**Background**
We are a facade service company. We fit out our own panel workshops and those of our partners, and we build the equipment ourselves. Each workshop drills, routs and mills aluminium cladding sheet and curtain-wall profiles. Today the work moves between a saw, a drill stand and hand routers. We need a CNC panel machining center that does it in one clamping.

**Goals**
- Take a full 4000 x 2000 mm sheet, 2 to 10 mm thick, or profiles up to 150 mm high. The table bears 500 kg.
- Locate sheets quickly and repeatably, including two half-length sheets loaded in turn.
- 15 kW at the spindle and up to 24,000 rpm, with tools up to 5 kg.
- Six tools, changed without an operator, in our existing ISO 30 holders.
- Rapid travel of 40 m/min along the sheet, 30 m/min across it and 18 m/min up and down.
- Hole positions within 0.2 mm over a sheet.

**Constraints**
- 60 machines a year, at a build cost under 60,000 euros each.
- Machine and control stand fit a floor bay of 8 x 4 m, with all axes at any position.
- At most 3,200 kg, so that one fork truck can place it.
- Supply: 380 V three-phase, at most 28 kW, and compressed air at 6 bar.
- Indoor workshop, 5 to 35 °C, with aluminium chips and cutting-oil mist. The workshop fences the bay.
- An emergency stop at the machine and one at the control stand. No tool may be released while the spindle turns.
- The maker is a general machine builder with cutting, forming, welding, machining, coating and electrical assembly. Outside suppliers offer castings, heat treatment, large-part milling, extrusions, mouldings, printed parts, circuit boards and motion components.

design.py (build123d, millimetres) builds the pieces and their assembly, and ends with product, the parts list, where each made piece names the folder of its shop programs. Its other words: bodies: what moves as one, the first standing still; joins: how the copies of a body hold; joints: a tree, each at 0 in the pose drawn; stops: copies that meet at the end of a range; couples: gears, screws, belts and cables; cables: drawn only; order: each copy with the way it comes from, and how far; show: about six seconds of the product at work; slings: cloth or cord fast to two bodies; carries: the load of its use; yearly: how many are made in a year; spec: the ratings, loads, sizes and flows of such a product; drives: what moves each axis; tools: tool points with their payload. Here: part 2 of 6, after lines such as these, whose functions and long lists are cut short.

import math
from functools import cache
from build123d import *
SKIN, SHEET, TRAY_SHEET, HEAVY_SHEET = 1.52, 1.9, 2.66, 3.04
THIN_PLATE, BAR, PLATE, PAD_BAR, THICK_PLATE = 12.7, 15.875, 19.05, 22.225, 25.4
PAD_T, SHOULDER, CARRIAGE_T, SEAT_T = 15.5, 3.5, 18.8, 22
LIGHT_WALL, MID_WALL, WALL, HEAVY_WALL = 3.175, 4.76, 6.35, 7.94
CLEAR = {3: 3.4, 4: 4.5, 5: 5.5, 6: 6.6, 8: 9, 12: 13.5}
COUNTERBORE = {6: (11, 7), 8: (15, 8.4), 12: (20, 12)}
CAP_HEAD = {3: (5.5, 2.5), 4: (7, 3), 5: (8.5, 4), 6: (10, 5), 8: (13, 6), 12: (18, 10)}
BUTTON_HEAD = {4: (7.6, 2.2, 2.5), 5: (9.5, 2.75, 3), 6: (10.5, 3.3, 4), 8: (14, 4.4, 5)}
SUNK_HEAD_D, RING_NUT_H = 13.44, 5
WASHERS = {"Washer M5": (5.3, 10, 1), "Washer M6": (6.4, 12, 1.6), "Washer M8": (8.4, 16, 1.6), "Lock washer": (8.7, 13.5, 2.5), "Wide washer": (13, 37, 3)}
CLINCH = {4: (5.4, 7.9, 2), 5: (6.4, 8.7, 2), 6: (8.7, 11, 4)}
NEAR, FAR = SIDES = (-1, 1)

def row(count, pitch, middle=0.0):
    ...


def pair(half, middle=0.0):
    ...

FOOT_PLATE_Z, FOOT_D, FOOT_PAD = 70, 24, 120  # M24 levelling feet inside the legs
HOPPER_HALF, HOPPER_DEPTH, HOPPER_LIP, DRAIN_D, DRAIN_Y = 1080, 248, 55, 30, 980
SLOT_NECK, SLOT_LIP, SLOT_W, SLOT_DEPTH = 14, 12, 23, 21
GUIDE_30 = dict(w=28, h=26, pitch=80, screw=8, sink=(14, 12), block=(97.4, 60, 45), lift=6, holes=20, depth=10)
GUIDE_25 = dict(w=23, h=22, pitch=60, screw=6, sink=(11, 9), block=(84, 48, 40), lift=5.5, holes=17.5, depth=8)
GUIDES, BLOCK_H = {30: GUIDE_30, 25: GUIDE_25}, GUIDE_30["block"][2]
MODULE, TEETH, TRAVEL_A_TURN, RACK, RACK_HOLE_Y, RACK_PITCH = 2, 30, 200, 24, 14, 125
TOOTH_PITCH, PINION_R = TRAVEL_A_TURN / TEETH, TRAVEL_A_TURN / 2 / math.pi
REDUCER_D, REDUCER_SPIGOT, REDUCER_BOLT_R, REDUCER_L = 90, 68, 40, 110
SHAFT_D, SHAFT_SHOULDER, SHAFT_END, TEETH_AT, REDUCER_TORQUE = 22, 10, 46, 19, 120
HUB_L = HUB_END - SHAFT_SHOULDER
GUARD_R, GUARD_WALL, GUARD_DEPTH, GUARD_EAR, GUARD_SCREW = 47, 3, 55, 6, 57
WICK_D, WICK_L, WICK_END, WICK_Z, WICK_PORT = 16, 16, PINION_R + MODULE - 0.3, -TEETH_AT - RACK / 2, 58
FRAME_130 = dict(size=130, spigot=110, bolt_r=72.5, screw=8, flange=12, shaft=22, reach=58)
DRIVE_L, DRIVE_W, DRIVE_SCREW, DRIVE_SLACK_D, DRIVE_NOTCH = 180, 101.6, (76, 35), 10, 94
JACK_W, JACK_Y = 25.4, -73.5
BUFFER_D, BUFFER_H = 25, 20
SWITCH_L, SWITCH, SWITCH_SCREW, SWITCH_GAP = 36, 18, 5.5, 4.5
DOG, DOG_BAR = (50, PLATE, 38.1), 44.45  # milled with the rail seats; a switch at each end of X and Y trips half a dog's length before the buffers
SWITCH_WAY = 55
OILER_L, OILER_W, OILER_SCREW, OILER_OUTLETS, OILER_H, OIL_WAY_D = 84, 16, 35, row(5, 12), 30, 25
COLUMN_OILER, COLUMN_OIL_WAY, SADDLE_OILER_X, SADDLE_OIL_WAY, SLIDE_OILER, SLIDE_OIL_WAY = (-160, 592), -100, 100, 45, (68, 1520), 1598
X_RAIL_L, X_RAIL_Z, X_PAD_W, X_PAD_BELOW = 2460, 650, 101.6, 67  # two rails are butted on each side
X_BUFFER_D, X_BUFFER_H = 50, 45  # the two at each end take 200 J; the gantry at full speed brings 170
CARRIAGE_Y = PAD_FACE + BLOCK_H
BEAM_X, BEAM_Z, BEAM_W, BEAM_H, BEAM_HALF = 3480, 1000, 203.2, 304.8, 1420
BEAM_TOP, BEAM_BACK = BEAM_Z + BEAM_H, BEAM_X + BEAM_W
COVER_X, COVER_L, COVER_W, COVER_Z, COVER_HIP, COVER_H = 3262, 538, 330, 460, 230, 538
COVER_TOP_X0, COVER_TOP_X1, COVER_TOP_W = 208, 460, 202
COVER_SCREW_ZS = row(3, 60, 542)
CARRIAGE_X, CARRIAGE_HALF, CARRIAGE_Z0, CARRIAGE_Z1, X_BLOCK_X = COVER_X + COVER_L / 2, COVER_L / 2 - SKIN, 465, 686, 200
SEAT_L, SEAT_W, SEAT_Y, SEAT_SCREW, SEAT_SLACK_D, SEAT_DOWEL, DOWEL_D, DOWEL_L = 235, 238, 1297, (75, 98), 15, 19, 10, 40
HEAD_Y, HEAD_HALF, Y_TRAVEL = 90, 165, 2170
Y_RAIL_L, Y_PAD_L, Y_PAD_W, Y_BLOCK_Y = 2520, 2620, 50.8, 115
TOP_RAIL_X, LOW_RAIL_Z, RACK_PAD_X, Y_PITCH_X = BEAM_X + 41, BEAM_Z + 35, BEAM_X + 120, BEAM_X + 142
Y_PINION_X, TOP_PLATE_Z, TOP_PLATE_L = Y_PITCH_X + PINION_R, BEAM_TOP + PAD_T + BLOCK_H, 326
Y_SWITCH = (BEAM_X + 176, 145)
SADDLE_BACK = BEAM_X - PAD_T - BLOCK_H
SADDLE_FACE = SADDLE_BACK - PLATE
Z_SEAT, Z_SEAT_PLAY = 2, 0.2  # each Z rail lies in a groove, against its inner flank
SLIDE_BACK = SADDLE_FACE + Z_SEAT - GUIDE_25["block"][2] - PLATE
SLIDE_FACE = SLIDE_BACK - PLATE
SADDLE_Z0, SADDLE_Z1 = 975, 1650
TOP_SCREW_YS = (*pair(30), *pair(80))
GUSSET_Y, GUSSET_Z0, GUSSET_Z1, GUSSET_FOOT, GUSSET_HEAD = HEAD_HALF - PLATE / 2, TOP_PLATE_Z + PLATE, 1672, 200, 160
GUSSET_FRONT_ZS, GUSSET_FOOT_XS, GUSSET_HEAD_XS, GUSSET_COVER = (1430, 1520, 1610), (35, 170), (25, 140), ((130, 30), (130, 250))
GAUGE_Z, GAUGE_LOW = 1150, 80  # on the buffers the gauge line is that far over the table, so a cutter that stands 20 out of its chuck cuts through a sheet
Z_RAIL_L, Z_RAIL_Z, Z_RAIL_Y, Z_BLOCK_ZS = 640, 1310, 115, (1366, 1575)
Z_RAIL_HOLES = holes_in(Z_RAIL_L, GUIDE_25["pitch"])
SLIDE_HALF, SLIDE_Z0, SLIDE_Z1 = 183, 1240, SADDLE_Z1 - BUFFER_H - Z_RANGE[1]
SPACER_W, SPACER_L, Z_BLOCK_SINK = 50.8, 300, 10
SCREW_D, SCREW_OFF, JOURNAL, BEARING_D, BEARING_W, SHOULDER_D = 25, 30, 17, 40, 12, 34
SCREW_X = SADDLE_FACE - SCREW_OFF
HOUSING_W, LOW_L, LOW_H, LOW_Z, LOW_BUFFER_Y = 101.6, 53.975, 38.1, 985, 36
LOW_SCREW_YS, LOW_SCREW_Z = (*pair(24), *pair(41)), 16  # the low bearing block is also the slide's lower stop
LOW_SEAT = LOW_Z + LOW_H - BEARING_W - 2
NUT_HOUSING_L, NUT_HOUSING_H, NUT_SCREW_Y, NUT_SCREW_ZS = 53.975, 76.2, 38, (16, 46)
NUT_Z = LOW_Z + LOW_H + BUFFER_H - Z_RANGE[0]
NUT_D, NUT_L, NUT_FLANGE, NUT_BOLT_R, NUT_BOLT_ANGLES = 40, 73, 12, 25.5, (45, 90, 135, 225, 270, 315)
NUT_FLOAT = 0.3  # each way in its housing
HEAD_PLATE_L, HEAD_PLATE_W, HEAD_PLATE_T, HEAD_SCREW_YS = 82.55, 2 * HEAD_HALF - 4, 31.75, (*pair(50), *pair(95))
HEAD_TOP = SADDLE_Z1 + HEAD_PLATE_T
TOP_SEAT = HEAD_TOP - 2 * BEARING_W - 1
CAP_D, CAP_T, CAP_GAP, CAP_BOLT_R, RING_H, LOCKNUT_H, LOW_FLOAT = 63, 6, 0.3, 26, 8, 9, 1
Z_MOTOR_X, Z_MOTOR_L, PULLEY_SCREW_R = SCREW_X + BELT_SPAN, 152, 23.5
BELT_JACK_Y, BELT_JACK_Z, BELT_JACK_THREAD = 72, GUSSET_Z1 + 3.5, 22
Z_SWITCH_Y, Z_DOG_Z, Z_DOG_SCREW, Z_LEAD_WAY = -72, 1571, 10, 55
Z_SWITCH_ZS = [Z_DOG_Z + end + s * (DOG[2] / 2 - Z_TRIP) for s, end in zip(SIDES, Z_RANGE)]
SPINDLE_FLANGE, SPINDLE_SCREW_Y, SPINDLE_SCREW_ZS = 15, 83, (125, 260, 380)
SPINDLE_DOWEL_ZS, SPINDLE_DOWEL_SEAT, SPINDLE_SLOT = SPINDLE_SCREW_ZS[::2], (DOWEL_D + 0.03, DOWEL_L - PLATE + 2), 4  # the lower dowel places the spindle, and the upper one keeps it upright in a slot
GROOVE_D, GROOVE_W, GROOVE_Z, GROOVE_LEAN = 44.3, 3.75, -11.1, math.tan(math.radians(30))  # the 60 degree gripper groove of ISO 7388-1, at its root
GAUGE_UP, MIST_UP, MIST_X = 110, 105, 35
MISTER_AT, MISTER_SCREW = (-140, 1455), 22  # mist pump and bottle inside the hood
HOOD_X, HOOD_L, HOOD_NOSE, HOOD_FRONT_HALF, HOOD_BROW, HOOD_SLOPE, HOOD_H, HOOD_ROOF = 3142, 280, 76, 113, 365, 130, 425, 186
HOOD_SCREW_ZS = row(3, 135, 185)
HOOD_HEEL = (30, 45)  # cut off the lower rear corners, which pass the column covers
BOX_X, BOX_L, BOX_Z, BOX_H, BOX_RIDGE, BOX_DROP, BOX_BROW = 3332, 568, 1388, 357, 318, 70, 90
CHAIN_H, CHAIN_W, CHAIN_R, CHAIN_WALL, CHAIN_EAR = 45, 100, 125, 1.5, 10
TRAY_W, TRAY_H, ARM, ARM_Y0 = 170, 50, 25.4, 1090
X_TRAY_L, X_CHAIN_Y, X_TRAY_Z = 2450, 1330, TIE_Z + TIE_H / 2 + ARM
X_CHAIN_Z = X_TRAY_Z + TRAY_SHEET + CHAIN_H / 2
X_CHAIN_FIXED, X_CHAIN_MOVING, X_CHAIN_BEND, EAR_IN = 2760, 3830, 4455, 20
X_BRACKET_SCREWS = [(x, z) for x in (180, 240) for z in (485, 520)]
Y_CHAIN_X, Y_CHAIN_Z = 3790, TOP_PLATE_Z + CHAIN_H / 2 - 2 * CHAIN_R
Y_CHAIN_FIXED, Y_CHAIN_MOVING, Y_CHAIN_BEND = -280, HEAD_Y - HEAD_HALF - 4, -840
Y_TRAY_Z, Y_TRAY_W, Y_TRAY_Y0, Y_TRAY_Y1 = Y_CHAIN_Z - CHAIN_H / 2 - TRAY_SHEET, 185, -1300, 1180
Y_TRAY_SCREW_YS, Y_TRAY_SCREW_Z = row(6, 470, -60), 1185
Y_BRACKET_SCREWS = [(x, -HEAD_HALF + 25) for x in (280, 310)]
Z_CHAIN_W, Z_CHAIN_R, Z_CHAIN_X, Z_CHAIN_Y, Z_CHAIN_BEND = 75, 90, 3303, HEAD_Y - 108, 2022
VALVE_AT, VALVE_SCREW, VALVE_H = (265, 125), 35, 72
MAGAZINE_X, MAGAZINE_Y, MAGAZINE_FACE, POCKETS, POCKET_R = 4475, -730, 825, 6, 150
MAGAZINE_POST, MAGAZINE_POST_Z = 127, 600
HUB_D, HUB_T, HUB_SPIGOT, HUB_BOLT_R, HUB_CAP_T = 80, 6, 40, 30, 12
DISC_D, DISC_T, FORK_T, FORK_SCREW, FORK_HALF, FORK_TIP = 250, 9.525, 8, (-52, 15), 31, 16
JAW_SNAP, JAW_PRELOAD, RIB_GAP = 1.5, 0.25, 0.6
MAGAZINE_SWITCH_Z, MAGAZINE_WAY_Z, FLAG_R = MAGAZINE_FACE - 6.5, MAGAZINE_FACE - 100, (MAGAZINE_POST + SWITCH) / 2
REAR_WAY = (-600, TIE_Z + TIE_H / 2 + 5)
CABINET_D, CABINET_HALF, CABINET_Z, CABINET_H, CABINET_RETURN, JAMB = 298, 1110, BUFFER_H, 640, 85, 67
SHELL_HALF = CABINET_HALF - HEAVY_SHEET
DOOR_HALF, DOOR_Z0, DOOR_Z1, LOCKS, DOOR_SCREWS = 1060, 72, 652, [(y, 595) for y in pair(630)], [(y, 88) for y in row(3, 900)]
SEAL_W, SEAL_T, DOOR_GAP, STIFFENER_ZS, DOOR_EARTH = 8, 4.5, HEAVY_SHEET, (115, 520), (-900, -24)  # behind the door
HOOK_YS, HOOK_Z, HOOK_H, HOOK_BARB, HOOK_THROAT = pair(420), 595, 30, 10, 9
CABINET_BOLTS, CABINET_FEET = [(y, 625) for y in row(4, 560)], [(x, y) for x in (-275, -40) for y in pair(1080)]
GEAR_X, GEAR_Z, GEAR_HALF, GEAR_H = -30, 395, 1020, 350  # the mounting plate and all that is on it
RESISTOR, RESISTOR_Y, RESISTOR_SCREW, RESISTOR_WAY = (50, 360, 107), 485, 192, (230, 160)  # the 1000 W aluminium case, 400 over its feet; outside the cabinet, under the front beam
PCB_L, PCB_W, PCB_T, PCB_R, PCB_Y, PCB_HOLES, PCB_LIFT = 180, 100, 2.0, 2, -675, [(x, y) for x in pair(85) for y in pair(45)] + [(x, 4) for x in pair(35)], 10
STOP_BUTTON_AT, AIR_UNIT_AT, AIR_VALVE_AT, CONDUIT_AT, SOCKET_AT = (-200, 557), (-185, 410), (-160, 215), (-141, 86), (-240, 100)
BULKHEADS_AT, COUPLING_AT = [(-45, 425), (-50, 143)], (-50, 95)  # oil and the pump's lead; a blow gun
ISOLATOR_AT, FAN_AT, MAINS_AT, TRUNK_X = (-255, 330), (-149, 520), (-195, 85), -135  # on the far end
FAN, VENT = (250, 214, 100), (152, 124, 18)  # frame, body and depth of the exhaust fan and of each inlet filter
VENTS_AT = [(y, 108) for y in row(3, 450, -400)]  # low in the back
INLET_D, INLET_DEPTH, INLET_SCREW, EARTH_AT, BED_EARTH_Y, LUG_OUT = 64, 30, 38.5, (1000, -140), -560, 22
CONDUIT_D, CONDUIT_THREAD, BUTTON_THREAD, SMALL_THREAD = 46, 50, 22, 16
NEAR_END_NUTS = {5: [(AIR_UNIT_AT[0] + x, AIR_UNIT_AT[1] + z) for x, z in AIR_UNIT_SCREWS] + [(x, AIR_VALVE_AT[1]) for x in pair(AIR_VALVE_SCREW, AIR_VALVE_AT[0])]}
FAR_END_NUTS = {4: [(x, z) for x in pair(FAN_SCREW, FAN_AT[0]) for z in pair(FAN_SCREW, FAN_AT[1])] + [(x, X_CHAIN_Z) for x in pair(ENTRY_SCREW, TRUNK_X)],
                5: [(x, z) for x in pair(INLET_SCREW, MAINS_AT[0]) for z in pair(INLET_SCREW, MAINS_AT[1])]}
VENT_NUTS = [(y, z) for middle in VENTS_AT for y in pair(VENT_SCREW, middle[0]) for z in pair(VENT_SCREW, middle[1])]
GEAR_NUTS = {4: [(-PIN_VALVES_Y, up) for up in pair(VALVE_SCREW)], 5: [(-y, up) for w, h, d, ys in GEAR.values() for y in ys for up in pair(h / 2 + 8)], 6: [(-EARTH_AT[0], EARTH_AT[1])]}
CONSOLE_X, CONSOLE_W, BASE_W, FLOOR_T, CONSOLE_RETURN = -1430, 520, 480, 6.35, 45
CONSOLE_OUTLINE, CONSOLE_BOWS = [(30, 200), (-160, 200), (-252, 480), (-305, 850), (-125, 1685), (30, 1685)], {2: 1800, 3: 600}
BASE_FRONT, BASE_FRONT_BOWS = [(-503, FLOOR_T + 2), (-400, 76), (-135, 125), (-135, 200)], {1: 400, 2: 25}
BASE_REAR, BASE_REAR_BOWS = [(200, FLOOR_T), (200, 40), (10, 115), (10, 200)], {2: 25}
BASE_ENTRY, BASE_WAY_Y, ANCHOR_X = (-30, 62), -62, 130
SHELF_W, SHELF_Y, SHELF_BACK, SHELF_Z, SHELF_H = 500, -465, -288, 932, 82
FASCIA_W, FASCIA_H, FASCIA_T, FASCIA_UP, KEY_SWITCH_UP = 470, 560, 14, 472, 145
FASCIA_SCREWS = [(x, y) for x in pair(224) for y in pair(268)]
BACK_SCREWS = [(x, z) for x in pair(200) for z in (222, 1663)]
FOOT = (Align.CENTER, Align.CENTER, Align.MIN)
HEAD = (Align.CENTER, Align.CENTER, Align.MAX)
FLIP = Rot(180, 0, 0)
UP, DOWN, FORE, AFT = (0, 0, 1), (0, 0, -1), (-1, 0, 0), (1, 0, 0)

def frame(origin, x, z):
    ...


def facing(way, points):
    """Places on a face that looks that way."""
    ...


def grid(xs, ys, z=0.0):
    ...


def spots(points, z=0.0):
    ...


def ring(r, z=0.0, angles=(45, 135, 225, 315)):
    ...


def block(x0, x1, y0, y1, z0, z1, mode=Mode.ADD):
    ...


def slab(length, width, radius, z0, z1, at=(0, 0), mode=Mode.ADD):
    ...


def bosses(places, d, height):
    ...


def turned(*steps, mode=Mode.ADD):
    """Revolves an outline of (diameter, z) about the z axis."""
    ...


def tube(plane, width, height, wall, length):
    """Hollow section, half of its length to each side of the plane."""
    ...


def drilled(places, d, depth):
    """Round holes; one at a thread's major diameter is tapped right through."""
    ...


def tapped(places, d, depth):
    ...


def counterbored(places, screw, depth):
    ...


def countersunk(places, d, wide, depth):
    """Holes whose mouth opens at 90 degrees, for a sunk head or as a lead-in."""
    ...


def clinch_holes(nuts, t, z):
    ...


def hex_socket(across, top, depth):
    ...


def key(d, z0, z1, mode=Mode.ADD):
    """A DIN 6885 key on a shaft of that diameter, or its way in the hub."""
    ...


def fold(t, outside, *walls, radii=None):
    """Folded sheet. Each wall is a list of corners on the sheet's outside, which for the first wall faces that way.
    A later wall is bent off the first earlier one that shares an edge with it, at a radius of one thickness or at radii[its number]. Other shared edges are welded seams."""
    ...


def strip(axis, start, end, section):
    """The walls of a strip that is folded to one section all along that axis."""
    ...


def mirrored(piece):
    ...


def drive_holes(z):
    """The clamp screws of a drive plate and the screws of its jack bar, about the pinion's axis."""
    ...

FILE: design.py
@cache
def make_far_column_cover():
    """The origin is its lower front corner, on the carriage plate's inner face."""
    length, w, hip, h, xa, xb, ya = COVER_L, COVER_W, COVER_HIP, COVER_H, COVER_TOP_X0, COVER_TOP_X1, COVER_TOP_W
    post, ledge, room = BEAM_X - COVER_X - 2, COVER_HIP + 8, X_BUFFER_D / 2 + 5
    with BuildPart() as cover:
        fold(SKIN, (0, 1, 0), [(0, w, 0), (length, w, 0), (length, w, hip), (0, w, hip)],
             [(0, w, hip), (length, w, hip), (xb, ya, h), (xa, ya, h)],
             *([(x, 0, 0), (x, w, 0), (x, w, hip), (x, 0, hip)] for x in (0, length)),
             *([(x, 0, hip), (x, w, hip), (top, ya, h), (top, 0, h)] for x, top in ((0, xa), (length, xb))),
             [(xa * (ledge - hip) / (h - hip), 0, ledge), (post, 0, ledge), (post, 0, h), (xa, 0, h)])
        for x, way in ((0, FORE), (length, AFT)):
            drilled(facing(way, [(x, CARRIAGE_T / 2, z - COVER_Z) for z in COVER_SCREW_ZS]), CLEAR[5], SKIN)
            block(x - 5, x + 5, 0, CARRIAGE_T / 2 + room, X_RAIL_Z - COVER_Z - room, X_RAIL_Z - COVER_Z + room, Mode.SUBTRACT)
        slope = Plane(((length + xb) / 2, X_CHAIN_Y - CARRIAGE_Y, (hip + h) / 2), x_dir=(0, 1, 0), z_dir=(h - hip, 0, length - xb))
        with BuildSketch(slope):
            with Locations((-40, 80)):
                RectangleRounded(200, 225, 15)  # cable way, open so that the cover slides off past the cables
        extrude(amount=-2 * SKIN, mode=Mode.SUBTRACT)
    return cover.part


def make_near_column_cover():
    return mirrored(make_far_column_cover())


@cache
def make_drive_plate():
    """Carries a reducer; z = 0 is the face that the reducer and the carriage lie on."""
    with BuildPart() as plate:
        Box(DRIVE_L, DRIVE_W, BAR, align=HEAD)
        countersunk([Pos()], REDUCER_SPIGOT, REDUCER_SPIGOT + 1, BAR)
        drilled(ring(REDUCER_BOLT_R), CLEAR[6], BAR)
        drilled(drive_holes(0)[0], 8, BAR)
        drilled(grid(pair(GUARD_SCREW), [0]), 5, BAR)
    return plate.part


SOCKET_R = WICK_END + 4
WICK = frame((0, -SOCKET_R, WICK_Z), AFT, (0, -1, 0))


@cache
def make_pinion_guard():
    """A cup that is open only toward the rack, and stepped to pass the rack's pad. Its socket holds the felt wick that oils the teeth; it shares the drive plate's origin."""
    outer, reach = GUARD_R + GUARD_WALL, PINION_R - MODULE - 4
    with BuildPart() as guard:
        bosses([Pos(0, 0, -GUARD_DEPTH)], 2 * outer, GUARD_DEPTH - BAR)
        block(-outer, outer, 0, outer, -GUARD_DEPTH, -BAR)
        slab(2 * GUARD_SCREW + 14, 16, 5, -BAR - GUARD_EAR, -BAR)
        drilled([Pos(0, 0, -BAR)], 2 * GUARD_R, GUARD_DEPTH - GUARD_WALL - BAR)
        block(-GUARD_R, GUARD_R, 0, outer, GUARD_WALL - GUARD_DEPTH, -BAR, Mode.SUBTRACT)
        block(-outer, outer, reach, outer, -GUARD_DEPTH, -BAR, Mode.SUBTRACT)
        block(-outer, outer, reach - 6, outer, -GUARD_DEPTH, -TEETH_AT - RACK, Mode.SUBTRACT)
        bosses([WICK], WICK_D + 2 * GUARD_WALL, WICK_PORT - SOCKET_R)
        drilled([WICK * Pos(0, 0, WICK_END + WICK_L - SOCKET_R)], WICK_D, WICK_L)
        drilled([WICK * Pos(0, 0, WICK_PORT - SOCKET_R)], 4, WICK_L)
        drilled([Pos()], 22, GUARD_DEPTH)
        drilled(grid(pair(GUARD_SCREW), [0], -BAR), CLEAR[5], GUARD_EAR)
    return guard.part


@cache
def make_jack_bar():
    with BuildPart() as bar:
        Box(DRIVE_L, JACK_W, BAR, align=HEAD)
        drilled(grid(pair(DRIVE_SCREW[0]), [0]), 8, BAR)
        drilled(facing((0, -1, 0), [(0, -JACK_W / 2, -BAR / 2)]), 8, JACK_W)
    return bar.part


@cache
def make_end_washer():
    with BuildPart() as washer:
        bosses([Pos()], 30, HEAVY_SHEET)
        drilled([Pos(0, 0, HEAVY_SHEET)], CLEAR[8], HEAVY_SHEET)
    return washer.part


def make_x_chain_bracket():
    """Hangs on the far carriage plate; the origin is on that plate, level with the carrier's underside."""
    floor, top = X_CHAIN_Z + 2 * CHAIN_R - CHAIN_H / 2, 535
    middle, ear = X_CHAIN_Y - CARRIAGE_Y - CARRIAGE_T, X_CHAIN_MOVING + EAR_IN - CARRIAGE_X
    with BuildPart() as bracket:
        fold(HEAVY_SHEET, DOWN, strip("X", 160, ear + 25, [(0, -HEAVY_SHEET), (middle + 75, -HEAVY_SHEET)])[0], strip("X", 160, 260, [(0, -HEAVY_SHEET), (0, top - floor)])[0])
        drilled(facing((0, -1, 0), [(x, 0, z - floor) for x, z in X_BRACKET_SCREWS]), CLEAR[6], HEAVY_SHEET)
        drilled(grid([ear], pair(CHAIN_W / 2 + CHAIN_EAR, middle)), CLINCH[5][0], HEAVY_SHEET)
    return bracket.part


def make_y_tray():
    """Hangs on the back of the beam; the origin is under its floor."""
    with BuildPart() as tray:
        walls = strip("Y", Y_TRAY_Y0, Y_TRAY_Y1, [(0, Y_TRAY_SCREW_Z - Y_TRAY_Z + 15), (0, 0), (Y_TRAY_W, 0), (Y_TRAY_W, TRAY_H)])
        fold(TRAY_SHEET, DOWN, walls[1], walls[0], walls[2])
        drilled(facing(FORE, [(0, y, Y_TRAY_SCREW_Z - Y_TRAY_Z) for y in Y_TRAY_SCREW_YS]), CLEAR[6], TRAY_SHEET)
        drilled(grid(pair(CHAIN_W / 2 + CHAIN_EAR, Y_CHAIN_X - BEAM_BACK), [Y_CHAIN_FIXED - EAR_IN], TRAY_SHEET), CLINCH[5][0], TRAY_SHEET)
    return tray.part


# ================================================================ saddle
def block_holes(guide, centres):
    return [(x, y) for cx, cy in centres for x in pair(guide["holes"], cx) for y in pair(guide["holes"], cy)]


LOW_BLOCK_SCREWS = block_holes(GUIDE_30, [(y, LOW_RAIL_Z - SADDLE_Z0) for y in pair(Y_BLOCK_Y)])
TOP_BLOCK_SCREWS = block_holes(GUIDE_30, [(TOP_RAIL_X - SADDLE_BACK, y) for y in pair(Y_BLOCK_Y)])
Z_BLOCK_SCREWS = block_holes(GUIDE_25, [(y, z - SLIDE_Z0) for y in pair(Z_RAIL_Y) for z in Z_BLOCK_ZS])
TOP_PLATE_SCREWS = [(y, TOP_PLATE_Z + PLATE / 2 - SADDLE_Z0) for y in TOP_SCREW_YS]
GUSSET_SCREWS = [(y, z - SADDLE_Z0) for y in pair(GUSSET_Y) for z in GUSSET_FRONT_ZS]
NUT_HOUSING_SCREWS = [(y, NUT_Z + z - SLIDE_Z0) for y in pair(NUT_SCREW_Y) for z in NUT_SCREW_ZS]
Z_DOG_SCREWS = [(Z_SWITCH_Y, z - SLIDE_Z0) for z in pair(Z_DOG_SCREW, Z_DOG_Z)]
Y_DRIVE_ON_PLATE = Pos(Y_PINION_X - SADDLE_BACK, 0, 0) * Rot(0, 0, 90)


def make_saddle_plate():
    """The origin is the middle of the front face's lower edge, y up."""
    height = SADDLE_Z1 - SADDLE_Z0
    with BuildPart() as plate:
        block(-HEAD_HALF, HEAD_HALF, 0, height, -PLATE, 0)
        counterbored(spots(LOW_BLOCK_SCREWS + TOP_PLATE_SCREWS), 8, PLATE)
        counterbored(spots(GUSSET_SCREWS), 6, PLATE)
        drilled(grid(pair(Z_RAIL_Y), [Z_RAIL_Z + z - SADDLE_Z0 for z in Z_RAIL_HOLES]), 6, PLATE)
        drilled(grid(LOW_SCREW_YS, [LOW_Z + LOW_SCREW_Z - SADDLE_Z0]), 8, PLATE)
        for s in SIDES:
            block(s * (Z_RAIL_Y - GUIDE_25["w"] / 2), s * (Z_RAIL_Y + GUIDE_25["w"] / 2 + Z_SEAT_PLAY), 0, height, -Z_SEAT, 0, Mode.SUBTRACT)
        drilled(grid(pair(SWITCH_SCREW, Z_SWITCH_Y), [z - SADDLE_Z0 for z in Z_SWITCH_ZS]), 3, PLATE)
        drilled(grid([Z_SWITCH_Y], [z - SWITCH_WAY - SADDLE_Z0 for z in Z_SWITCH_ZS]), 20, PLATE)
        tapped(facing((0, 1, 0), [(y, height, -PLATE / 2) for y in HEAD_SCREW_YS]), 8, 20)
    return plate.part


def make_top_plate():
    """The origin is the middle of the lower front edge."""
    with BuildPart() as plate:
        with BuildSketch():
            Rectangle(TOP_PLATE_L, 2 * HEAD_HALF, align=(Align.MIN, Align.CENTER))
            with Locations((Y_PINION_X - SADDLE_BACK, 0)):
                Circle(DRIVE_NOTCH / 2, mode=Mode.SUBTRACT)
                Rectangle(TOP_PLATE_L, DRIVE_NOTCH, align=(Align.MIN, Align.CENTER), mode=Mode.SUBTRACT)
        extrude(amount=PLATE)
        clamp, jack = ([Y_DRIVE_ON_PLATE * place for place in places] for places in drive_holes(PLATE))
        drilled(clamp, DRIVE_SLACK_D, PLATE)
        drilled(jack + spots(TOP_BLOCK_SCREWS, PLATE), CLEAR[8], PLATE)
        drilled(grid(GUSSET_FOOT_XS, pair(GUSSET_Y), PLATE) + spots(Y_BRACKET_SCREWS, PLATE), CLEAR[6], PLATE)
        drilled(grid(pair(SWITCH_SCREW, Y_SWITCH[0] - SADDLE_BACK), pair(Y_SWITCH[1]), PLATE), 3, PLATE)
        drilled(grid([SADDLE_OIL_WAY], (0, Z_LEAD_WAY), PLATE), OIL_WAY_D, PLATE)
        drilled(grid([SADDLE_OILER_X], pair(OILER_SCREW), PLATE), 5, PLATE)
        drilled(grid(pair(VALVE_SCREW, VALVE_AT[0]), [VALVE_AT[1]], PLATE), 4, PLATE)
        tapped(facing(FORE, [(0, y, PLATE / 2) for y in TOP_SCREW_YS]), 8, 22)
    return plate.part


@cache
def make_gusset():
    """The origin is its lower front corner, y up."""
    height, t = GUSSET_Z1 - GUSSET_Z0, PLATE / 2
    with BuildPart() as gusset:
        with BuildSketch():
            Polygon((0, 0), (GUSSET_FOOT, 0), (GUSSET_HEAD, height), (0, height), align=None)
            with Locations((90, height / 2)):
                RectangleRounded(90, 160, 25, mode=Mode.SUBTRACT)
        extrude(amount=t, both=True)
        drilled(spots(GUSSET_COVER, t), 5, PLATE)
        tapped(facing(FORE, [(0, z - GUSSET_Z0, 0) for z in GUSSET_FRONT_ZS]), 6, 16)
        tapped(facing((0, -1, 0), [(x, 0, 0) for x in GUSSET_FOOT_XS]) + facing((0, 1, 0), [(x, height, 0) for x in GUSSET_HEAD_XS]), 6, 16)
    return gusset.part


def make_y_chain_bracket():
    """Lies under the top plate and shares its origin."""
    middle, ear = Y_CHAIN_X - SADDLE_BACK, Y_CHAIN_MOVING - EAR_IN - HEAD_Y
    with BuildPart() as bracket:
        slab(185, 95, 8, -WALL, 0, (middle - 15, ear + 27), Mode.ADD)
        drilled(spots(Y_BRACKET_SCREWS), 6, WALL)
        drilled(grid(pair(CHAIN_W / 2 + CHAIN_EAR, middle), [ear]), 5, WALL)
    return bracket.part


def make_head_plate():
    """Holds the screw's fixed bearings and shuts the belt's room from below; the origin is on the screw's axis, on the top face."""
    back = SADDLE_BACK - SCREW_X
    with BuildPart() as plate:
        block(back - HEAD_PLATE_L, back, -HEAD_PLATE_W / 2, HEAD_PLATE_W / 2, -HEAD_PLATE_T, 0)
        drilled([Pos()], SHOULDER_D, HEAD_PLATE_T)
        countersunk([Pos()], BEARING_D, BEARING_D + 1, HEAD_TOP - TOP_SEAT)
        tapped(ring(CAP_BOLT_R), 5, 12)
        drilled(grid([back - PLATE / 2], HEAD_SCREW_YS), CLEAR[8], HEAD_PLATE_T)
        drilled(grid([SLIDE_BACK + PLATE / 2 - SCREW_X], pair(Z_RAIL_Y)), 6, HEAD_PLATE_T)
        jacks = facing(FORE, [(back - HEAD_PLATE_L, y, BELT_JACK_Z - HEAD_TOP) for y in pair(BELT_JACK_Y)])
        drilled(jacks, 8, HEAD_PLATE_L)
        drilled(jacks, CLEAR[8], HEAD_PLATE_L - BELT_JACK_THREAD)
    return plate.part


def make_bearing_cap():
    """Its spigot clamps the outer rings, while the flange stays clear of the head plate."""
    spigot = HEAD_TOP + CAP_GAP - TOP_SEAT - 2 * BEARING_W
    with BuildPart() as cap:
        turned((32, -spigot), (BEARING_D - 0.7, -spigot), (BEARING_D - 0.1, 0.3 - spigot), (BEARING_D - 0.1, 0), (CAP_D, 0), (CAP_D, CAP_T), (32, CAP_T))
        drilled(ring(CAP_BOLT_R, CAP_T), CLEAR[5], CAP_T)
    return cap.part


def make_spacer_ring():
    with BuildPart() as spacer:
        turned((JOURNAL + 0.1, 0), (24, 0), (24, RING_H), (JOURNAL + 0.1, RING_H))
    return spacer.part


def make_low_bearing_block():
    """The bearing floats in it as the screw warms; the origin is on the screw's axis, on the underside."""
    with BuildPart() as housing:
        block(SCREW_OFF - LOW_L, SCREW_OFF, -HOUSING_W / 2, HOUSING_W / 2, 0, LOW_H)
        drilled([Pos(0, 0, LOW_H)], SHOULDER_D, LOW_H)
        countersunk([Pos(0, 0, LOW_H)], BEARING_D, BEARING_D + 1, LOW_Z + LOW_H - LOW_SEAT + LOW_FLOAT)
        tapped(grid([0], pair(LOW_BUFFER_Y), LOW_H), 6, 13)
        counterbored(facing(FORE, [(SCREW_OFF - LOW_L, y, LOW_SCREW_Z) for y in LOW_SCREW_YS]), 8, LOW_L)
    return housing.part


def make_z_motor_plate():
    """Two jack screws in the head plate push it along the gussets to tighten the belt, and stay behind it as stops; the origin is on the motor's axis, on the underside."""
    with BuildPart() as plate:
        with BuildSketch():
            RectangleRounded(Z_MOTOR_L, 2 * HEAD_HALF, 4)
            with Locations(*[(SADDLE_BACK + x - Z_MOTOR_X, y) for x in GUSSET_HEAD_XS for y in pair(GUSSET_Y)]):
                SlotCenterToCenter(4, 7, mode=Mode.SUBTRACT)
            with Locations((Z_CHAIN_X + 2 * Z_CHAIN_R - Z_MOTOR_X, Z_CHAIN_Y - HEAD_Y - 30)):
                RectangleRounded(50, 124, 10, mode=Mode.SUBTRACT)
        extrude(amount=THIN_PLATE)
        countersunk([FLIP], FRAME_130["spigot"], FRAME_130["spigot"] + 1, THIN_PLATE)
        drilled(ring(FRAME_130["bolt_r"], THIN_PLATE), 8, THIN_PLATE)
    return plate.part


Z_CHAIN_EARS, MOUTH_L, MOUTH_W = pair(Z_CHAIN_W / 2 + CHAIN_EAR, Z_CHAIN_Y - HEAD_Y), CHAIN_H - 7, Z_CHAIN_W - 7
BOX_MOUTH_X, BOX_SPLIT = Z_CHAIN_X + 2 * Z_CHAIN_R - BOX_X, Z_CHAIN_Y - HEAD_Y + MOUTH_W / 2  # the grey cover parts along the cable way, so that each half comes off sideways


def drive_cover_roof(y0, y1, ear):
    """Front, roof and back of one half; the origin is the middle of the whole cover's lower front edge."""
    walls = strip("Y", y0, y1, [(0, BOX_H - BOX_BROW), (0, BOX_H), (BOX_RIDGE, BOX_H), (BOX_L, BOX_H - BOX_DROP), (BOX_L, 0)])
    fold(SKIN, UP, walls[1], walls[0], walls[2], walls[3])
    drilled([Pos(BOX_MOUTH_X, ear, BOX_H)], CLINCH[4][0], SKIN)


def make_near_drive_cover_roof():
    with BuildPart() as roof:
        drive_cover_roof(-HEAD_HALF, BOX_SPLIT, Z_CHAIN_EARS[0])
        slab(MOUTH_L, 2 * MOUTH_W, 4, BOX_H - SKIN, BOX_H, (BOX_MOUTH_X, BOX_SPLIT), Mode.SUBTRACT)
    return roof.part


def make_far_drive_cover_roof():
    with BuildPart() as roof:
        drive_cover_roof(BOX_SPLIT + 0.5, HEAD_HALF, Z_CHAIN_EARS[1])
        with BuildSketch(Plane.YZ.offset(BOX_L)):
            with Locations(*[(y, z) for y in pair(55, 45) for z in row(6, 24, 170)]):
                SlotOverall(95, 6)  # vents
        extrude(amount=-SKIN, mode=Mode.SUBTRACT)
    return roof.part


@cache
def make_far_drive_cover_side():
    step = SADDLE_FACE - BOX_X
    with BuildPart() as side:
        with BuildSketch():
            Polygon((step, 0), (BOX_L, 0), (BOX_L, BOX_H - BOX_DROP), (BOX_RIDGE, BOX_H), (0, BOX_H), (0, BOX_H - BOX_BROW), (step, BOX_H - BOX_BROW), align=None)
        extrude(amount=SKIN)
        drilled([Pos(SADDLE_BACK + x - BOX_X, GUSSET_Z0 + z - BOX_Z, SKIN) for x, z in GUSSET_COVER], CLEAR[5], SKIN)
    return side.part


def make_near_drive_cover_side():
    with BuildPart() as side:
        add(make_far_drive_cover_side())
        slab(CHAIN_W + 10, 70, 8, 0, SKIN, (Y_CHAIN_X - BOX_X, 0), Mode.SUBTRACT)
    return side.part


# ================================================================ slide
def make_slide_plate():
    """The origin is the middle of the front face's lower edge, y up."""
    with BuildPart() as plate:
        block(-SLIDE_HALF, SLIDE_HALF, 0, SLIDE_Z1 - SLIDE_Z0, -PLATE, 0)
        counterbored(spots(Z_BLOCK_SCREWS + Z_DOG_SCREWS), 6, PLATE)
        drilled(spots(Z_BLOCK_SCREWS), COUNTERBORE[6][0], Z_BLOCK_SINK)
        counterbored(spots(NUT_HOUSING_SCREWS), 8, PLATE)
        drilled(grid(pair(SPINDLE_SCREW_Y), [GAUGE_Z + z - SLIDE_Z0 for z in SPINDLE_SCREW_ZS]), 8, PLATE)
        drilled(grid([0], [GAUGE_Z + z - SLIDE_Z0 for z in SPINDLE_DOWEL_ZS]), DOWEL_D, PLATE)
        drilled(grid([SLIDE_OILER[0]], pair(OILER_SCREW, SLIDE_OILER[1] - SLIDE_Z0)) + grid(pair(MISTER_SCREW, MISTER_AT[0]), [MISTER_AT[1] - SLIDE_Z0]), 5, PLATE)
        drilled([Pos(SLIDE_OILER[0], SLIDE_OIL_WAY - SLIDE_Z0)], OIL_WAY_D, PLATE)
        for s in SIDES:
            tapped(facing((s, 0, 0), [(s * SLIDE_HALF, z, -PLATE / 2) for z in HOOD_SCREW_ZS]), 5, 12)
    return plate.part


@cache
def make_block_spacer():
    """The origin is the middle of the front face's upper edge, y up."""
    with BuildPart() as spacer:
        block(-SPACER_W / 2, SPACER_W / 2, -SPACER_L, 0, -PLATE, 0)
        drilled(spots(block_holes(GUIDE_25, [(0, z - SLIDE_Z1) for z in Z_BLOCK_ZS])), CLEAR[6], PLATE)
    return spacer.part


def make_z_dog():
    """The target of both Z switches; z = 0 lies on the back of the slide."""
    with BuildPart() as dog:
        Box(*DOG[1:], SADDLE_FACE - SLIDE_BACK - SWITCH - SWITCH_GAP, align=HEAD)
        tapped(grid([0], pair(Z_DOG_SCREW)), 6, 16)
    return dog.part


def make_nut_housing():
    """The nut finds its place on the screw: its flange is tightened with the slide on the lower buffers. The origin is on the screw's axis, on the underside."""
    front = SLIDE_BACK - SCREW_X
    with BuildPart() as housing:
        block(front, front + NUT_HOUSING_L, -HOUSING_W / 2, HOUSING_W / 2, 0, NUT_HOUSING_H)
        countersunk([Pos(0, 0, NUT_HOUSING_H)], NUT_D + 2 * NUT_FLOAT, NUT_D + 2 * NUT_FLOAT + 1, NUT_HOUSING_H)
        tapped(ring(NUT_BOLT_R, NUT_HOUSING_H, NUT_BOLT_ANGLES), 6, 16)
        tapped(facing(FORE, [(front, y, z) for y in pair(NUT_SCREW_Y) for z in NUT_SCREW_ZS]), 8, 18)
    return housing.part


def make_spindle_hood():
    """The orange cover; the origin is the middle of its lower front edge."""
    a, b, nose, brow, ridge, h = HOOD_FRONT_HALF, SLIDE_HALF + SKIN, HOOD_NOSE, HOOD_BROW, HOOD_SLOPE, HOOD_H
    cheek = brow + (h - brow) * nose / ridge
    with BuildPart() as hood:
        fold(SKIN, FORE, [(0, -a, 0), (0, a, 0), (0, a, brow), (0, -a, brow)],
             *([(0, s * a, 0), (nose, s * b, 0), (nose, s * b, cheek), (0, s * a, brow)] for s in SIDES),
             *([(nose, s * b, 0), (HOOD_L - HOOD_HEEL[0], s * b, 0), (HOOD_L, s * b, HOOD_HEEL[1]), (HOOD_L, s * b, h), (ridge, s * b, h), (nose, s * b, cheek)] for s in SIDES),
             [(0, -a, brow), (0, a, brow), (nose, b, cheek), (ridge, b, h), (ridge, -b, h), (nose, -b, cheek)],
             [(ridge, -b, h), (ridge, b, h), (HOOD_ROOF, b, h), (HOOD_ROOF, -b, h)])
        drilled(facing(FORE, [(0, 0, GAUGE_Z + GAUGE_UP - SLIDE_Z0 - 10)]), 70, SKIN)
        slab(2 * MOUTH_L, MOUTH_W, 4, h - SKIN, h, (Z_CHAIN_X - HOOD_X + MOUTH_L / 2, Z_CHAIN_Y - HEAD_Y), Mode.SUBTRACT)  # cable way, open to the rear
        with BuildSketch(Plane.XZ.offset(-b)):
            with Locations(*[(nose + 52, z) for z in row(9, 14, 315)]):
                SlotOverall(70, 7)  # intake of the spindle's fan
        extrude(amount=SKIN, mode=Mode.SUBTRACT)
        drilled(grid([Z_CHAIN_X - HOOD_X], Z_CHAIN_EARS, h), CLINCH[4][0], SKIN)
        for s in SIDES:
            drilled(facing((0, s, 0), [(SLIDE_FACE + PLATE / 2 - HOOD_X, s * b, z) for z in HOOD_SCREW_ZS]), CLEAR[5], SKIN)
    return hood.part


# ================================================================ magazine
POCKET_ANGLES = [180 + k * 360 / POCKETS for k in range(POCKETS)]


def make_magazine_post():
    height = MAGAZINE_FACE - MAGAZINE_POST_Z
    with BuildPart() as post:
        tube(Plane.XY.offset(height / 2), MAGAZINE_POST, MAGAZINE_POST, WALL, height)
        drilled(facing(AFT, [(MAGAZINE_POST / 2, y, MAGAZINE_SWITCH_Z - MAGAZINE_POST_Z) for y in pair(SWITCH_SCREW)]), 3, WALL)
        drilled(facing(AFT, [(MAGAZINE_POST / 2, 0, MAGAZINE_WAY_Z - MAGAZINE_POST_Z)]), 20, WALL)
    return post.part

def make_magazine_plate():
    with BuildPart() as plate:
        Box(MAGAZINE_POST, MAGAZINE_POST, THIN_PLATE, align=FOOT)
        countersunk(facing(DOWN, [(0, 0, 0)]), REDUCER_SPIGOT, REDUCER_SPIGOT + 1, THIN_PLATE)
        drilled(ring(REDUCER_BOLT_R, THIN_PLATE), CLEAR[6], THIN_PLATE)
    return plate.part


def make_magazine_hub():
    """Stands on the reducer's shoulder; the disc is piloted on its neck, under the flange."""
    neck, flange = HUB_SPIGOT - 0.04, HUB_L - HUB_T
    with BuildPart() as hub:
        turned((SHAFT_D, 0), (neck - 1, 0), (neck, 0.5), (neck, flange), (HUB_D, flange), (HUB_D, HUB_L), (SHAFT_D, HUB_L))
        key(SHAFT_D, 0, HUB_L, Mode.SUBTRACT)
        drilled(ring(HUB_BOLT_R, HUB_L), CLEAR[6], HUB_T)
    return hub.part


def make_magazine_disc():
    with BuildPart() as disc:
        with BuildSketch():
            Circle(DISC_D / 2)
            with PolarLocations(POCKET_R, POCKETS):
                Circle(33, mode=Mode.SUBTRACT)
        extrude(amount=DISC_T)
        countersunk([Pos(0, 0, DISC_T)], HUB_SPIGOT, HUB_SPIGOT + 1.4, DISC_T)
        drilled(ring(HUB_BOLT_R, DISC_T), 6, DISC_T)
        drilled([Rot(0, 0, angle) * Pos(POCKET_R + FORK_SCREW[0], y, DISC_T) for angle in POCKET_ANGLES for y in pair(FORK_SCREW[1])] + [Pos(FLAG_R, 0, DISC_T)], 5, DISC_T)
    return disc.part


RIB_R, RIB_HALF = GROOVE_D / 2 + RIB_GAP - JAW_PRELOAD, GROOVE_W / 2 + RIB_GAP * GROOVE_LEAN
RIB_FLANK = (FORK_T / 2 - RIB_HALF) / GROOVE_LEAN


def fork_mouth(back):
    """The way in between the jaws, that far back from the crest of their rib."""
    half = [(x, RIB_R - JAW_SNAP + flare + back) for x, flare in ((0, 0), (9, 0), (FORK_TIP + 5, 4))]
    return half + [(x, -y) for x, y in half[::-1]]


@cache
def make_tool_fork():
    """Jaws and seat have a 60 degree rib that lies in the holder's groove. The sprung jaws are drawn as made, closer than the groove, so they press the holder into the seat; the origin is on its axis."""
    levels = [(0, RIB_FLANK), (FORK_T / 2 - RIB_HALF, 0), (FORK_T / 2 + RIB_HALF, 0), (FORK_T, RIB_FLANK)]
    with BuildPart() as fork:
        with BuildSketch():
            with Locations(((FORK_TIP - 64) / 2, 0)):
                RectangleRounded(64 + FORK_TIP, 2 * FORK_HALF, 2)
            with Locations(*[(-22, y) for y in pair(FORK_HALF - 13)]):
                SlotCenterToCenter(36, 7, mode=Mode.SUBTRACT)
        extrude(amount=FORK_T)
        with BuildSketch(Plane.XZ) as seat:
            Polygon((-JAW_PRELOAD, 0), *[(RIB_R + back - JAW_PRELOAD, z) for z, back in levels], (-JAW_PRELOAD, FORK_T), align=None)
        revolve(seat.sketch, Axis((-JAW_PRELOAD, 0, 0), UP), mode=Mode.SUBTRACT)
        loft([Face(Wire.make_polygon([(x, y, z) for x, y in fork_mouth(back)])) for z, back in levels], ruled=True, mode=Mode.SUBTRACT)
        drilled(grid([FORK_SCREW[0]], pair(FORK_SCREW[1]), FORK_T), CLEAR[5], FORK_T)
    return fork.part


def make_magazine_cap():
    with BuildPart() as cap:
        turned((34, 0), (112, 0), (112, 6), (100, HUB_CAP_T), (48, HUB_CAP_T), (46, 24), (42, 26), (34, 26))
        drilled(ring(HUB_BOLT_R, HUB_CAP_T), CLEAR[6], HUB_CAP_T)
    return cap.part


# ================================================================ cabinet
def make_cabinet_top():
    """Top, floor and back share their origin, the middle of the cabinet's lower back edge."""
    d, h = -CABINET_D, CABINET_H
    with BuildPart() as top:
        fold(SHEET, UP, *strip("Y", -SHELL_HALF, SHELL_HALF, [(0, h), (d, h), (d, h - CABINET_RETURN)]))
        drilled(facing(FORE, [(d, y, z - CABINET_Z) for y, z in CABINET_BOLTS]), 18, SHEET)  # ways for the driver
        drilled(facing(FORE, [(d, y, z - CABINET_Z) for y, z in LOCKS]), CLINCH[6][0], SHEET)
        for y in HOOK_YS:
            block(d, d + SHEET, y - WALL / 2 - 0.5, y + WALL / 2 + 0.5, HOOK_Z - CABINET_Z, HOOK_Z + HOOK_H + HOOK_BARB + 3 - CABINET_Z, Mode.SUBTRACT)
    return top.part


def make_cabinet_floor():
    d = -CABINET_D
    with BuildPart() as floor:
        fold(SHEET, DOWN, *strip("Y", -SHELL_HALF, SHELL_HALF, [(0, 0), (d, 0), (d, CABINET_RETURN)]))
        drilled(facing(FORE, [(d, y, z - CABINET_Z) for y, z in DOOR_SCREWS]) + facing(DOWN, [(x, y, 0) for x, y in CABINET_FEET]), CLINCH[6][0], SHEET)
    return floor.part


def make_cabinet_back():
    with BuildPart() as back:
        block(-SHEET, 0, -SHELL_HALF, SHELL_HALF, SHEET, CABINET_H - SHEET)
        drilled(facing(AFT, [(0, y, z - CABINET_Z) for y, z in CABINET_BOLTS]), CLEAR[6], SHEET)
        drilled(facing(AFT, [(0, REAR_WAY[0], REAR_WAY[1] - CABINET_Z)]), CONDUIT_THREAD + 0.5, SHEET)
        drilled(facing(AFT, [(0, RESISTOR_WAY[0], RESISTOR_WAY[1] - CABINET_Z)]), SMALL_THREAD + 0.5, SHEET)
        drilled(facing(AFT, [(0, y, z - CABINET_Z) for y, z in VENT_NUTS]), CLINCH[4][0], SHEET)
        with BuildSketch(Plane.YZ):
            with Locations(*[(y, z - CABINET_Z) for y, z in VENTS_AT]):
                RectangleRounded(VENT[1] + 1, VENT[1] + 1, 10)
        extrude(amount=-SHEET, mode=Mode.SUBTRACT)
    return back.part


def cabinet_end():
    """The origin is on the floor under the back edge, y up."""
    slab(CABINET_D, CABINET_H, 2 * SHEET, 0, HEAVY_SHEET, (-CABINET_D / 2, CABINET_Z + CABINET_H / 2))


def make_near_cabinet_end():
    with BuildPart() as end:
        cabinet_end()
        for points, thread in (([STOP_BUTTON_AT], BUTTON_THREAD), ([CONDUIT_AT], CONDUIT_THREAD), ([SOCKET_AT, COUPLING_AT, *BULKHEADS_AT], SMALL_THREAD)):
            drilled(spots(points, HEAVY_SHEET), thread + 0.5, HEAVY_SHEET)
        clinch_holes(NEAR_END_NUTS, HEAVY_SHEET, HEAVY_SHEET)
        drilled([Pos(*AIR_VALVE_AT, HEAVY_SHEET)], 40, HEAVY_SHEET)
    return end.part


def make_far_cabinet_end():
    with BuildPart() as end:
        cabinet_end()
        drilled([Pos(*ISOLATOR_AT, HEAVY_SHEET)], BUTTON_THREAD + 0.5, HEAVY_SHEET)
        drilled([Pos(*MAINS_AT, HEAVY_SHEET)], INLET_D + 2, HEAVY_SHEET)
        slab(FAN[1] + 1, FAN[1] + 1, 10, 0, HEAVY_SHEET, FAN_AT, Mode.SUBTRACT)
        slab(124, 60, 3, 0, HEAVY_SHEET, (TRUNK_X, X_CHAIN_Z), Mode.SUBTRACT)
        clinch_holes(FAR_END_NUTS, HEAVY_SHEET, HEAVY_SHEET)
    return end.part


@cache
def make_door_jamb():
    with BuildPart() as jamb:
        Box(JAMB, CABINET_H - 2 * CABINET_RETURN - 0.4, SHEET, align=HEAD)
    return jamb.part


def make_cabinet_door():
    """The origin is on the floor under the middle of its inner face, y up."""
    with BuildPart() as door:
        slab(2 * DOOR_HALF, DOOR_Z1 - DOOR_Z0, 5, 0, SHEET, (0, (DOOR_Z0 + DOOR_Z1) / 2))
        drilled(spots(LOCKS + DOOR_SCREWS, SHEET), CLEAR[6], SHEET)
    return door.part


@cache
def make_door_stiffener():
    with BuildPart() as angle:
        fold(SHEET, UP, *strip("X", -1000, 1000, [(30, 0), (0, 0), (0, -40)]))
        drilled(facing((0, -1, 0), [(DOOR_EARTH[0], 0, DOOR_EARTH[1])]), CLINCH[6][0], SHEET)
    return angle.part


@cache
def make_door_hook():
    """Welded on edge to the door; the origin is on the door's inner face, level with the edge that it hangs on, y up."""
    tip = HOOK_THROAT + 14
    with BuildPart() as hook:
        with BuildSketch():
            Polygon((0, 0), (HOOK_THROAT - 1, 0), (HOOK_THROAT + 1, -HOOK_BARB), (tip - 4, -HOOK_BARB), (tip, 0), (tip, HOOK_H - 8), (tip - 8, HOOK_H), (0, HOOK_H), align=None)
        extrude(amount=WALL / 2, both=True)
    return hook.part


@cache
def make_door_stop():
    """Keeps the screws from crushing the seal."""
    with BuildPart() as stop:
        slab(50, 12, 2, -DOOR_GAP, 0)
        drilled([Pos()], 7, DOOR_GAP)
    return stop.part


def make_mounting_plate():
    """A hat section that the electrics are screwed to; the origin is the middle of its face, y up."""
    half, back = GEAR_H / 2, GEAR_X + SHEET + HEAVY_SHEET
    with BuildPart() as plate:
        walls = strip("X", -GEAR_HALF, GEAR_HALF, [(-half - 28, back), (-half, back), (-half, 0), (half, 0), (half, back), (half + 28, back)])
        fold(HEAVY_SHEET, UP, walls[2], walls[1], walls[3], walls[0], walls[4])
        clinch_holes(GEAR_NUTS, HEAVY_SHEET, 0)
        drilled([Pos(x - PCB_Y, y) for x, y in PCB_HOLES], 3, HEAVY_SHEET)
    return plate.part


def make_interface_board():
    with BuildPart() as board:
        slab(PCB_L, PCB_W, PCB_R, 0, PCB_T)
        drilled(spots(PCB_HOLES, PCB_T), 3.2, PCB_T)
    return board.part


# ================================================================ console
def bowed(corners, bows, inset=0.0):
    """A side view through those corners, rounded like the skin that lies on it."""
    with BuildSketch() as view:
        Polygon(*corners, align=None)
        for k, corner in enumerate(corners):
            if k in bows:
                fillet(view.vertices().sort_by_distance((*corner, 0))[0], bows[k])
        if inset:
            offset(amount=-inset, kind=Kind.INTERSECTION)
    return view.sketch


SLOPE = (Vector(0, *CONSOLE_OUTLINE[4]) - Vector(0, *CONSOLE_OUTLINE[3])).normalized()
DESK = frame((0, *CONSOLE_OUTLINE[3]), (1, 0, 0), Vector(1, 0, 0).cross(SLOPE))
CONSOLE_RADII = {k: CONSOLE_BOWS.get(k, SHEET) + SHEET for k in range(len(CONSOLE_OUTLINE))}


def make_console_front():
    """Floor, bowed front and top in one strip; the origin is on the ground under its middle."""
    (back, low), top = CONSOLE_OUTLINE[0], CONSOLE_OUTLINE[-1][1]
    with BuildPart() as front:
        fold(SHEET, (0, 1, 0), *strip("X", -CONSOLE_W / 2, CONSOLE_W / 2, [(back, low + CONSOLE_RETURN), *CONSOLE_OUTLINE, (back, top - CONSOLE_RETURN)]), radii={k + 1: r for k, r in CONSOLE_BOWS.items()})
        with BuildSketch(Plane(DESK)):
            with Locations((0, FASCIA_UP)):
                RectangleRounded(FASCIA_W - 56, FASCIA_H - 56, 5)
        extrude(amount=-SHEET, mode=Mode.SUBTRACT)
        drilled([DESK * Pos(x, FASCIA_UP + y) for x, y in FASCIA_SCREWS], CLINCH[4][0], SHEET)
        drilled([DESK * Pos(0, KEY_SWITCH_UP)], SMALL_THREAD + 0.5, SHEET)
        drilled(facing((0, 1, 0), [(x, back, z) for x, z in BACK_SCREWS]), CLINCH[5][0], SHEET)
        slab(300, 100, 10, low, low + SHEET, (0, BASE_WAY_Y), Mode.SUBTRACT)
    return front.part


@cache
def make_console_side():
    with BuildPart() as side:
        extrude(bowed(CONSOLE_OUTLINE, CONSOLE_RADII, SHEET + 0.1), SHEET / 2, both=True)
    return side.part


def make_console_back():
    low, top = CONSOLE_OUTLINE[0][1], CONSOLE_OUTLINE[-1][1]
    with BuildPart() as back:
        slab(CONSOLE_W, top - low - 10, 4, 0, SKIN, (0, (low + top) / 2))
        drilled(spots(BACK_SCREWS, SKIN), CLEAR[5], SKIN)
        with BuildSketch():
            with Locations(*[(x, z) for x in pair(90) for z in row(5, 22, 420) + row(5, 22, 1500)]):
                SlotOverall(130, 6)  # vents
        extrude(amount=SKIN, mode=Mode.SUBTRACT)
    return back.part


def make_console_shelf():
    """Shares the console's origin; its back edge follows the bow."""
    half, back, low = SHELF_W / 2, CONSOLE_OUTLINE[3][0] + 40, SHELF_Z - SHELF_H
    with BuildPart() as shelf:
        fold(SHEET, UP, *strip("X", -half, half, [(back, SHELF_Z), (SHELF_Y, SHELF_Z), (SHELF_Y, low)]),
             *([(x, back, SHELF_Z), (x, SHELF_Y, SHELF_Z), (x, SHELF_Y, low), (x, back, low)] for x in pair(half)))
        extrude(Plane.YZ * bowed(CONSOLE_OUTLINE, CONSOLE_RADII), CONSOLE_W / 2, both=True, mode=Mode.SUBTRACT)
        block(-half, half, SHELF_BACK, back, SHELF_Z - 2 * SHEET, SHELF_Z, Mode.SUBTRACT)
    return shelf.part


def make_base_floor():
    front, back = BASE_FRONT[0][0] - 2, BASE_REAR[0][0]
    with BuildPart() as floor:
        slab(BASE_W, back - front, 2, 0, FLOOR_T, (0, (front + back) / 2))
        drilled(grid(pair(ANCHOR_X), [BASE_WAY_Y], FLOOR_T), CLEAR[12], FLOOR_T)  # for two M12 floor anchors, reached through the console's back
    return floor.part


def make_base_front():
    with BuildPart() as skin:
        fold(SHEET, (0, -1, 1), *strip("X", SHEET - BASE_W / 2, BASE_W / 2 - SHEET, BASE_FRONT), radii=BASE_FRONT_BOWS)
    return skin.part


def make_base_rear():
    with BuildPart() as skin:
        fold(SHEET, (0, 1, 0), *strip("X", SHEET - BASE_W / 2, BASE_W / 2 - SHEET, BASE_REAR), radii=BASE_REAR_BOWS)
    return skin.part


@cache
def make_left_base_side():
    corners = [(BASE_FRONT[0][0], FLOOR_T), *BASE_FRONT, *BASE_REAR[::-1]]
    with BuildPart() as side:
        extrude(bowed(corners, {2: BASE_FRONT_BOWS[1] + SHEET, 3: BASE_FRONT_BOWS[2], 6: BASE_REAR_BOWS[2]}), SHEET / 2, both=True)
    return side.part


def make_right_base_side():
    with BuildPart() as side:
        add(make_left_base_side())
        drilled([Pos(*BASE_ENTRY, SHEET / 2)], CONDUIT_THREAD + 0.5, SHEET)
    return side.part


# ================================================================ bought: fasteners
def shank(d, length):
    tip = max(0.6, 0.1 * d)
    return [(0, -length), (d - 2 * tip, -length), (d, tip - length)]


@cache
def make_cap_screw(d, length):
    head, across = CAP_HEAD[d]
    with BuildPart() as screw:
        turned(*shank(d, length), (d, 0), (head, 0), (head, 0.9 * d), (head - 0.17 * d, d), (0, d))
        hex_socket(across, d, 0.55 * d)
    return screw.part


@cache
def make_button_screw(d, length):
    head, high, across = BUTTON_HEAD[d]
    with BuildPart() as screw:
        turned(*shank(d, length), (d, 0), (head, 0), (head, 0.15 * high), (0.85 * head, 0.55 * high), (0.55 * head, high), (0, high))
        hex_socket(across, high, 0.6 * high)
    return screw.part


@cache
def make_sunk_screw(length):
    with BuildPart() as screw:
        turned(*shank(6, length), (6, (6 - SUNK_HEAD_D) / 2), (SUNK_HEAD_D, 0), (0, 0))
        hex_socket(4, 0, 2.6)
    return screw.part


@cache
def make_set_screw(d, length):
    with BuildPart() as screw:
        turned(*shank(d, length), (d, 0), (0, 0))
        hex_socket(d / 2, 0, 0.55 * d)
    return screw.part


@cache
def make_hex_screw(length):
    with BuildPart() as screw:
        turned(*shank(8, length), (8, 0), (0, 0))
        with BuildSketch():
            RegularPolygon(6.5, 6, major_radius=False)
        extrude(amount=5.3)
    return screw.part


@cache
def make_earth_stud():
    """With its toothed washer, two nuts and the ring lugs between them."""
    with BuildPart() as stud:
        turned(*shank(6, 8), (6, 0), (13, 0), (13, 1), (11, 1), (11, 6), (13, 6), (13, 9), (11, 9), (11, 14), (6, 14), (6, 20), (0, 20))
        slab(8, 2 * LUG_OUT, 2, 6, 9)
    return stud.part


@cache
def make_dowel():
    """At the middle of its m6 limits, with an M6 hole to draw it by."""
    d = DOWEL_D + 0.01
    with BuildPart() as pin:
        turned((5, 0), (d - 1, 0), (d, 0.5), (d, DOWEL_L - 1), (d - 2, DOWEL_L), (0, DOWEL_L), (0, 16), (5, 16))
    return pin.part


@cache
def make_clinch_nut(d):
    neck, body, high = CLINCH[d]
    with BuildPart() as nut:
        turned((d, -0.9), (neck, -0.9), (neck, 0), (body, 0), (body, high), (d, high))
    return nut.part


@cache
def make_hex_nut(d, across, high):
    with BuildPart() as nut:
        with BuildSketch():
            RegularPolygon(across / 2, 6, major_radius=False)
            Circle(d / 2, mode=Mode.SUBTRACT)
        extrude(amount=high)
    return nut.part


@cache
def make_washer(name):
    bore, outside, t = WASHERS[name]
    with BuildPart() as washer:
        turned((bore, 0), (outside, 0), (outside, t), (bore, t))
    return washer.part


@cache
def make_drain_plug():
    with BuildPart() as plug:
        turned((0, -4), (DRAIN_D + 8, -4), (DRAIN_D + 8, 0), (DRAIN_D + 0.6, 0), (DRAIN_D + 0.6, 6), (DRAIN_D - 2, 10), (0, 10))
    return plug.part


def make_door_seal():
    """At its free thickness; the door, drawn up to its stops, squeezes it by a third."""
    length, height, middle = 2 * DOOR_HALF - 3, DOOR_Z1 - DOOR_Z0 - 3, (0, (DOOR_Z0 + DOOR_Z1) / 2)
    with BuildPart() as seal:
        slab(length, height, 10, -SEAL_T, 0, middle)
        slab(length - 2 * SEAL_W, height - 2 * SEAL_W, 10 - SEAL_W, -SEAL_T, 0, middle, Mode.SUBTRACT)
    return seal.part


@cache
def make_t_nut():
    """DIN 508 M12 for a 14 mm slot; z = 0 is the shoulder that bears under the slot's lips."""
    with BuildPart() as nut:
        Box(22, 22, 8, align=HEAD)
        Box(SLOT_NECK - 0.3, 22, 8, align=FOOT)
        drilled([Pos(0, 0, 8)], 12, 16)
    return nut.part


@cache
def make_levelling_foot():
    with BuildPart() as foot:
        turned((0, 0), (FOOT_PAD, 0), (FOOT_PAD, 8), (50, 20), (FOOT_D, 20), (FOOT_D, 120), (0, 120))
        with BuildSketch(Plane.XY.offset(20)):
            RegularPolygon(18, 6, major_radius=False)
        extrude(amount=14)
    return foot.part


@cache
def make_buffer():
    with BuildPart() as buffer:
        turned(*shank(6, 10), (6, 0), (BUFFER_D, 0), (BUFFER_D, BUFFER_H - 2), (BUFFER_D - 4, BUFFER_H), (0, BUFFER_H))
    return buffer.part


@cache
def make_x_buffer():
    with BuildPart() as buffer:
        turned(*shank(10, 20), (10, 0), (X_BUFFER_D, 0), (X_BUFFER_D, X_BUFFER_H - 3), (X_BUFFER_D - 6, X_BUFFER_H), (0, X_BUFFER_H))
    return buffer.part


def make_grommet():
    with BuildPart() as grommet:
        turned((16, -WALL - 2), (OIL_WAY_D - 2, -WALL - 2), (OIL_WAY_D + 0.6, -WALL), (OIL_WAY_D + 0.6, 0), (OIL_WAY_D + 8, 0), (OIL_WAY_D + 8, 3), (16, 3))
    return grommet.part


@cache
def make_standoff():
    with BuildPart() as post:
        with BuildSketch():
            RegularPolygon(2.75, 6, major_radius=False)
        extrude(amount=PCB_LIFT)
        bosses([Pos(0, 0, -6)], 3, 6)
        drilled([Pos(0, 0, PCB_LIFT)], 3, 7)
    return post.part


# ================================================================ bought: guides and drives
def rail_section(guide, play):
    w, h = guide["w"] / 2 + play, guide["h"]
    half = [(w, -play), (w, 0.3 * h), (w - 3, 0.3 * h + 3), (w - 3, 0.7 * h - 3 - play), (w, 0.7 * h - play), (w, h - 2 + play), (w - 2, h + play)]
    with BuildSketch(Plane.YZ) as section:
        Polygon(*half, *[(-y, z) for y, z in half[::-1]], align=None)
    return section.sketch


@cache
def make_rail(size, length, *holes):
    guide = GUIDES[size]
    with BuildPart() as rail:
        extrude(rail_section(guide, 0), length / 2, both=True)
        drilled(grid(holes, [0], guide["h"]), CLEAR[guide["screw"]], guide["h"])
        drilled(grid(holes, [0], guide["h"]), *guide["sink"])
    return rail.part
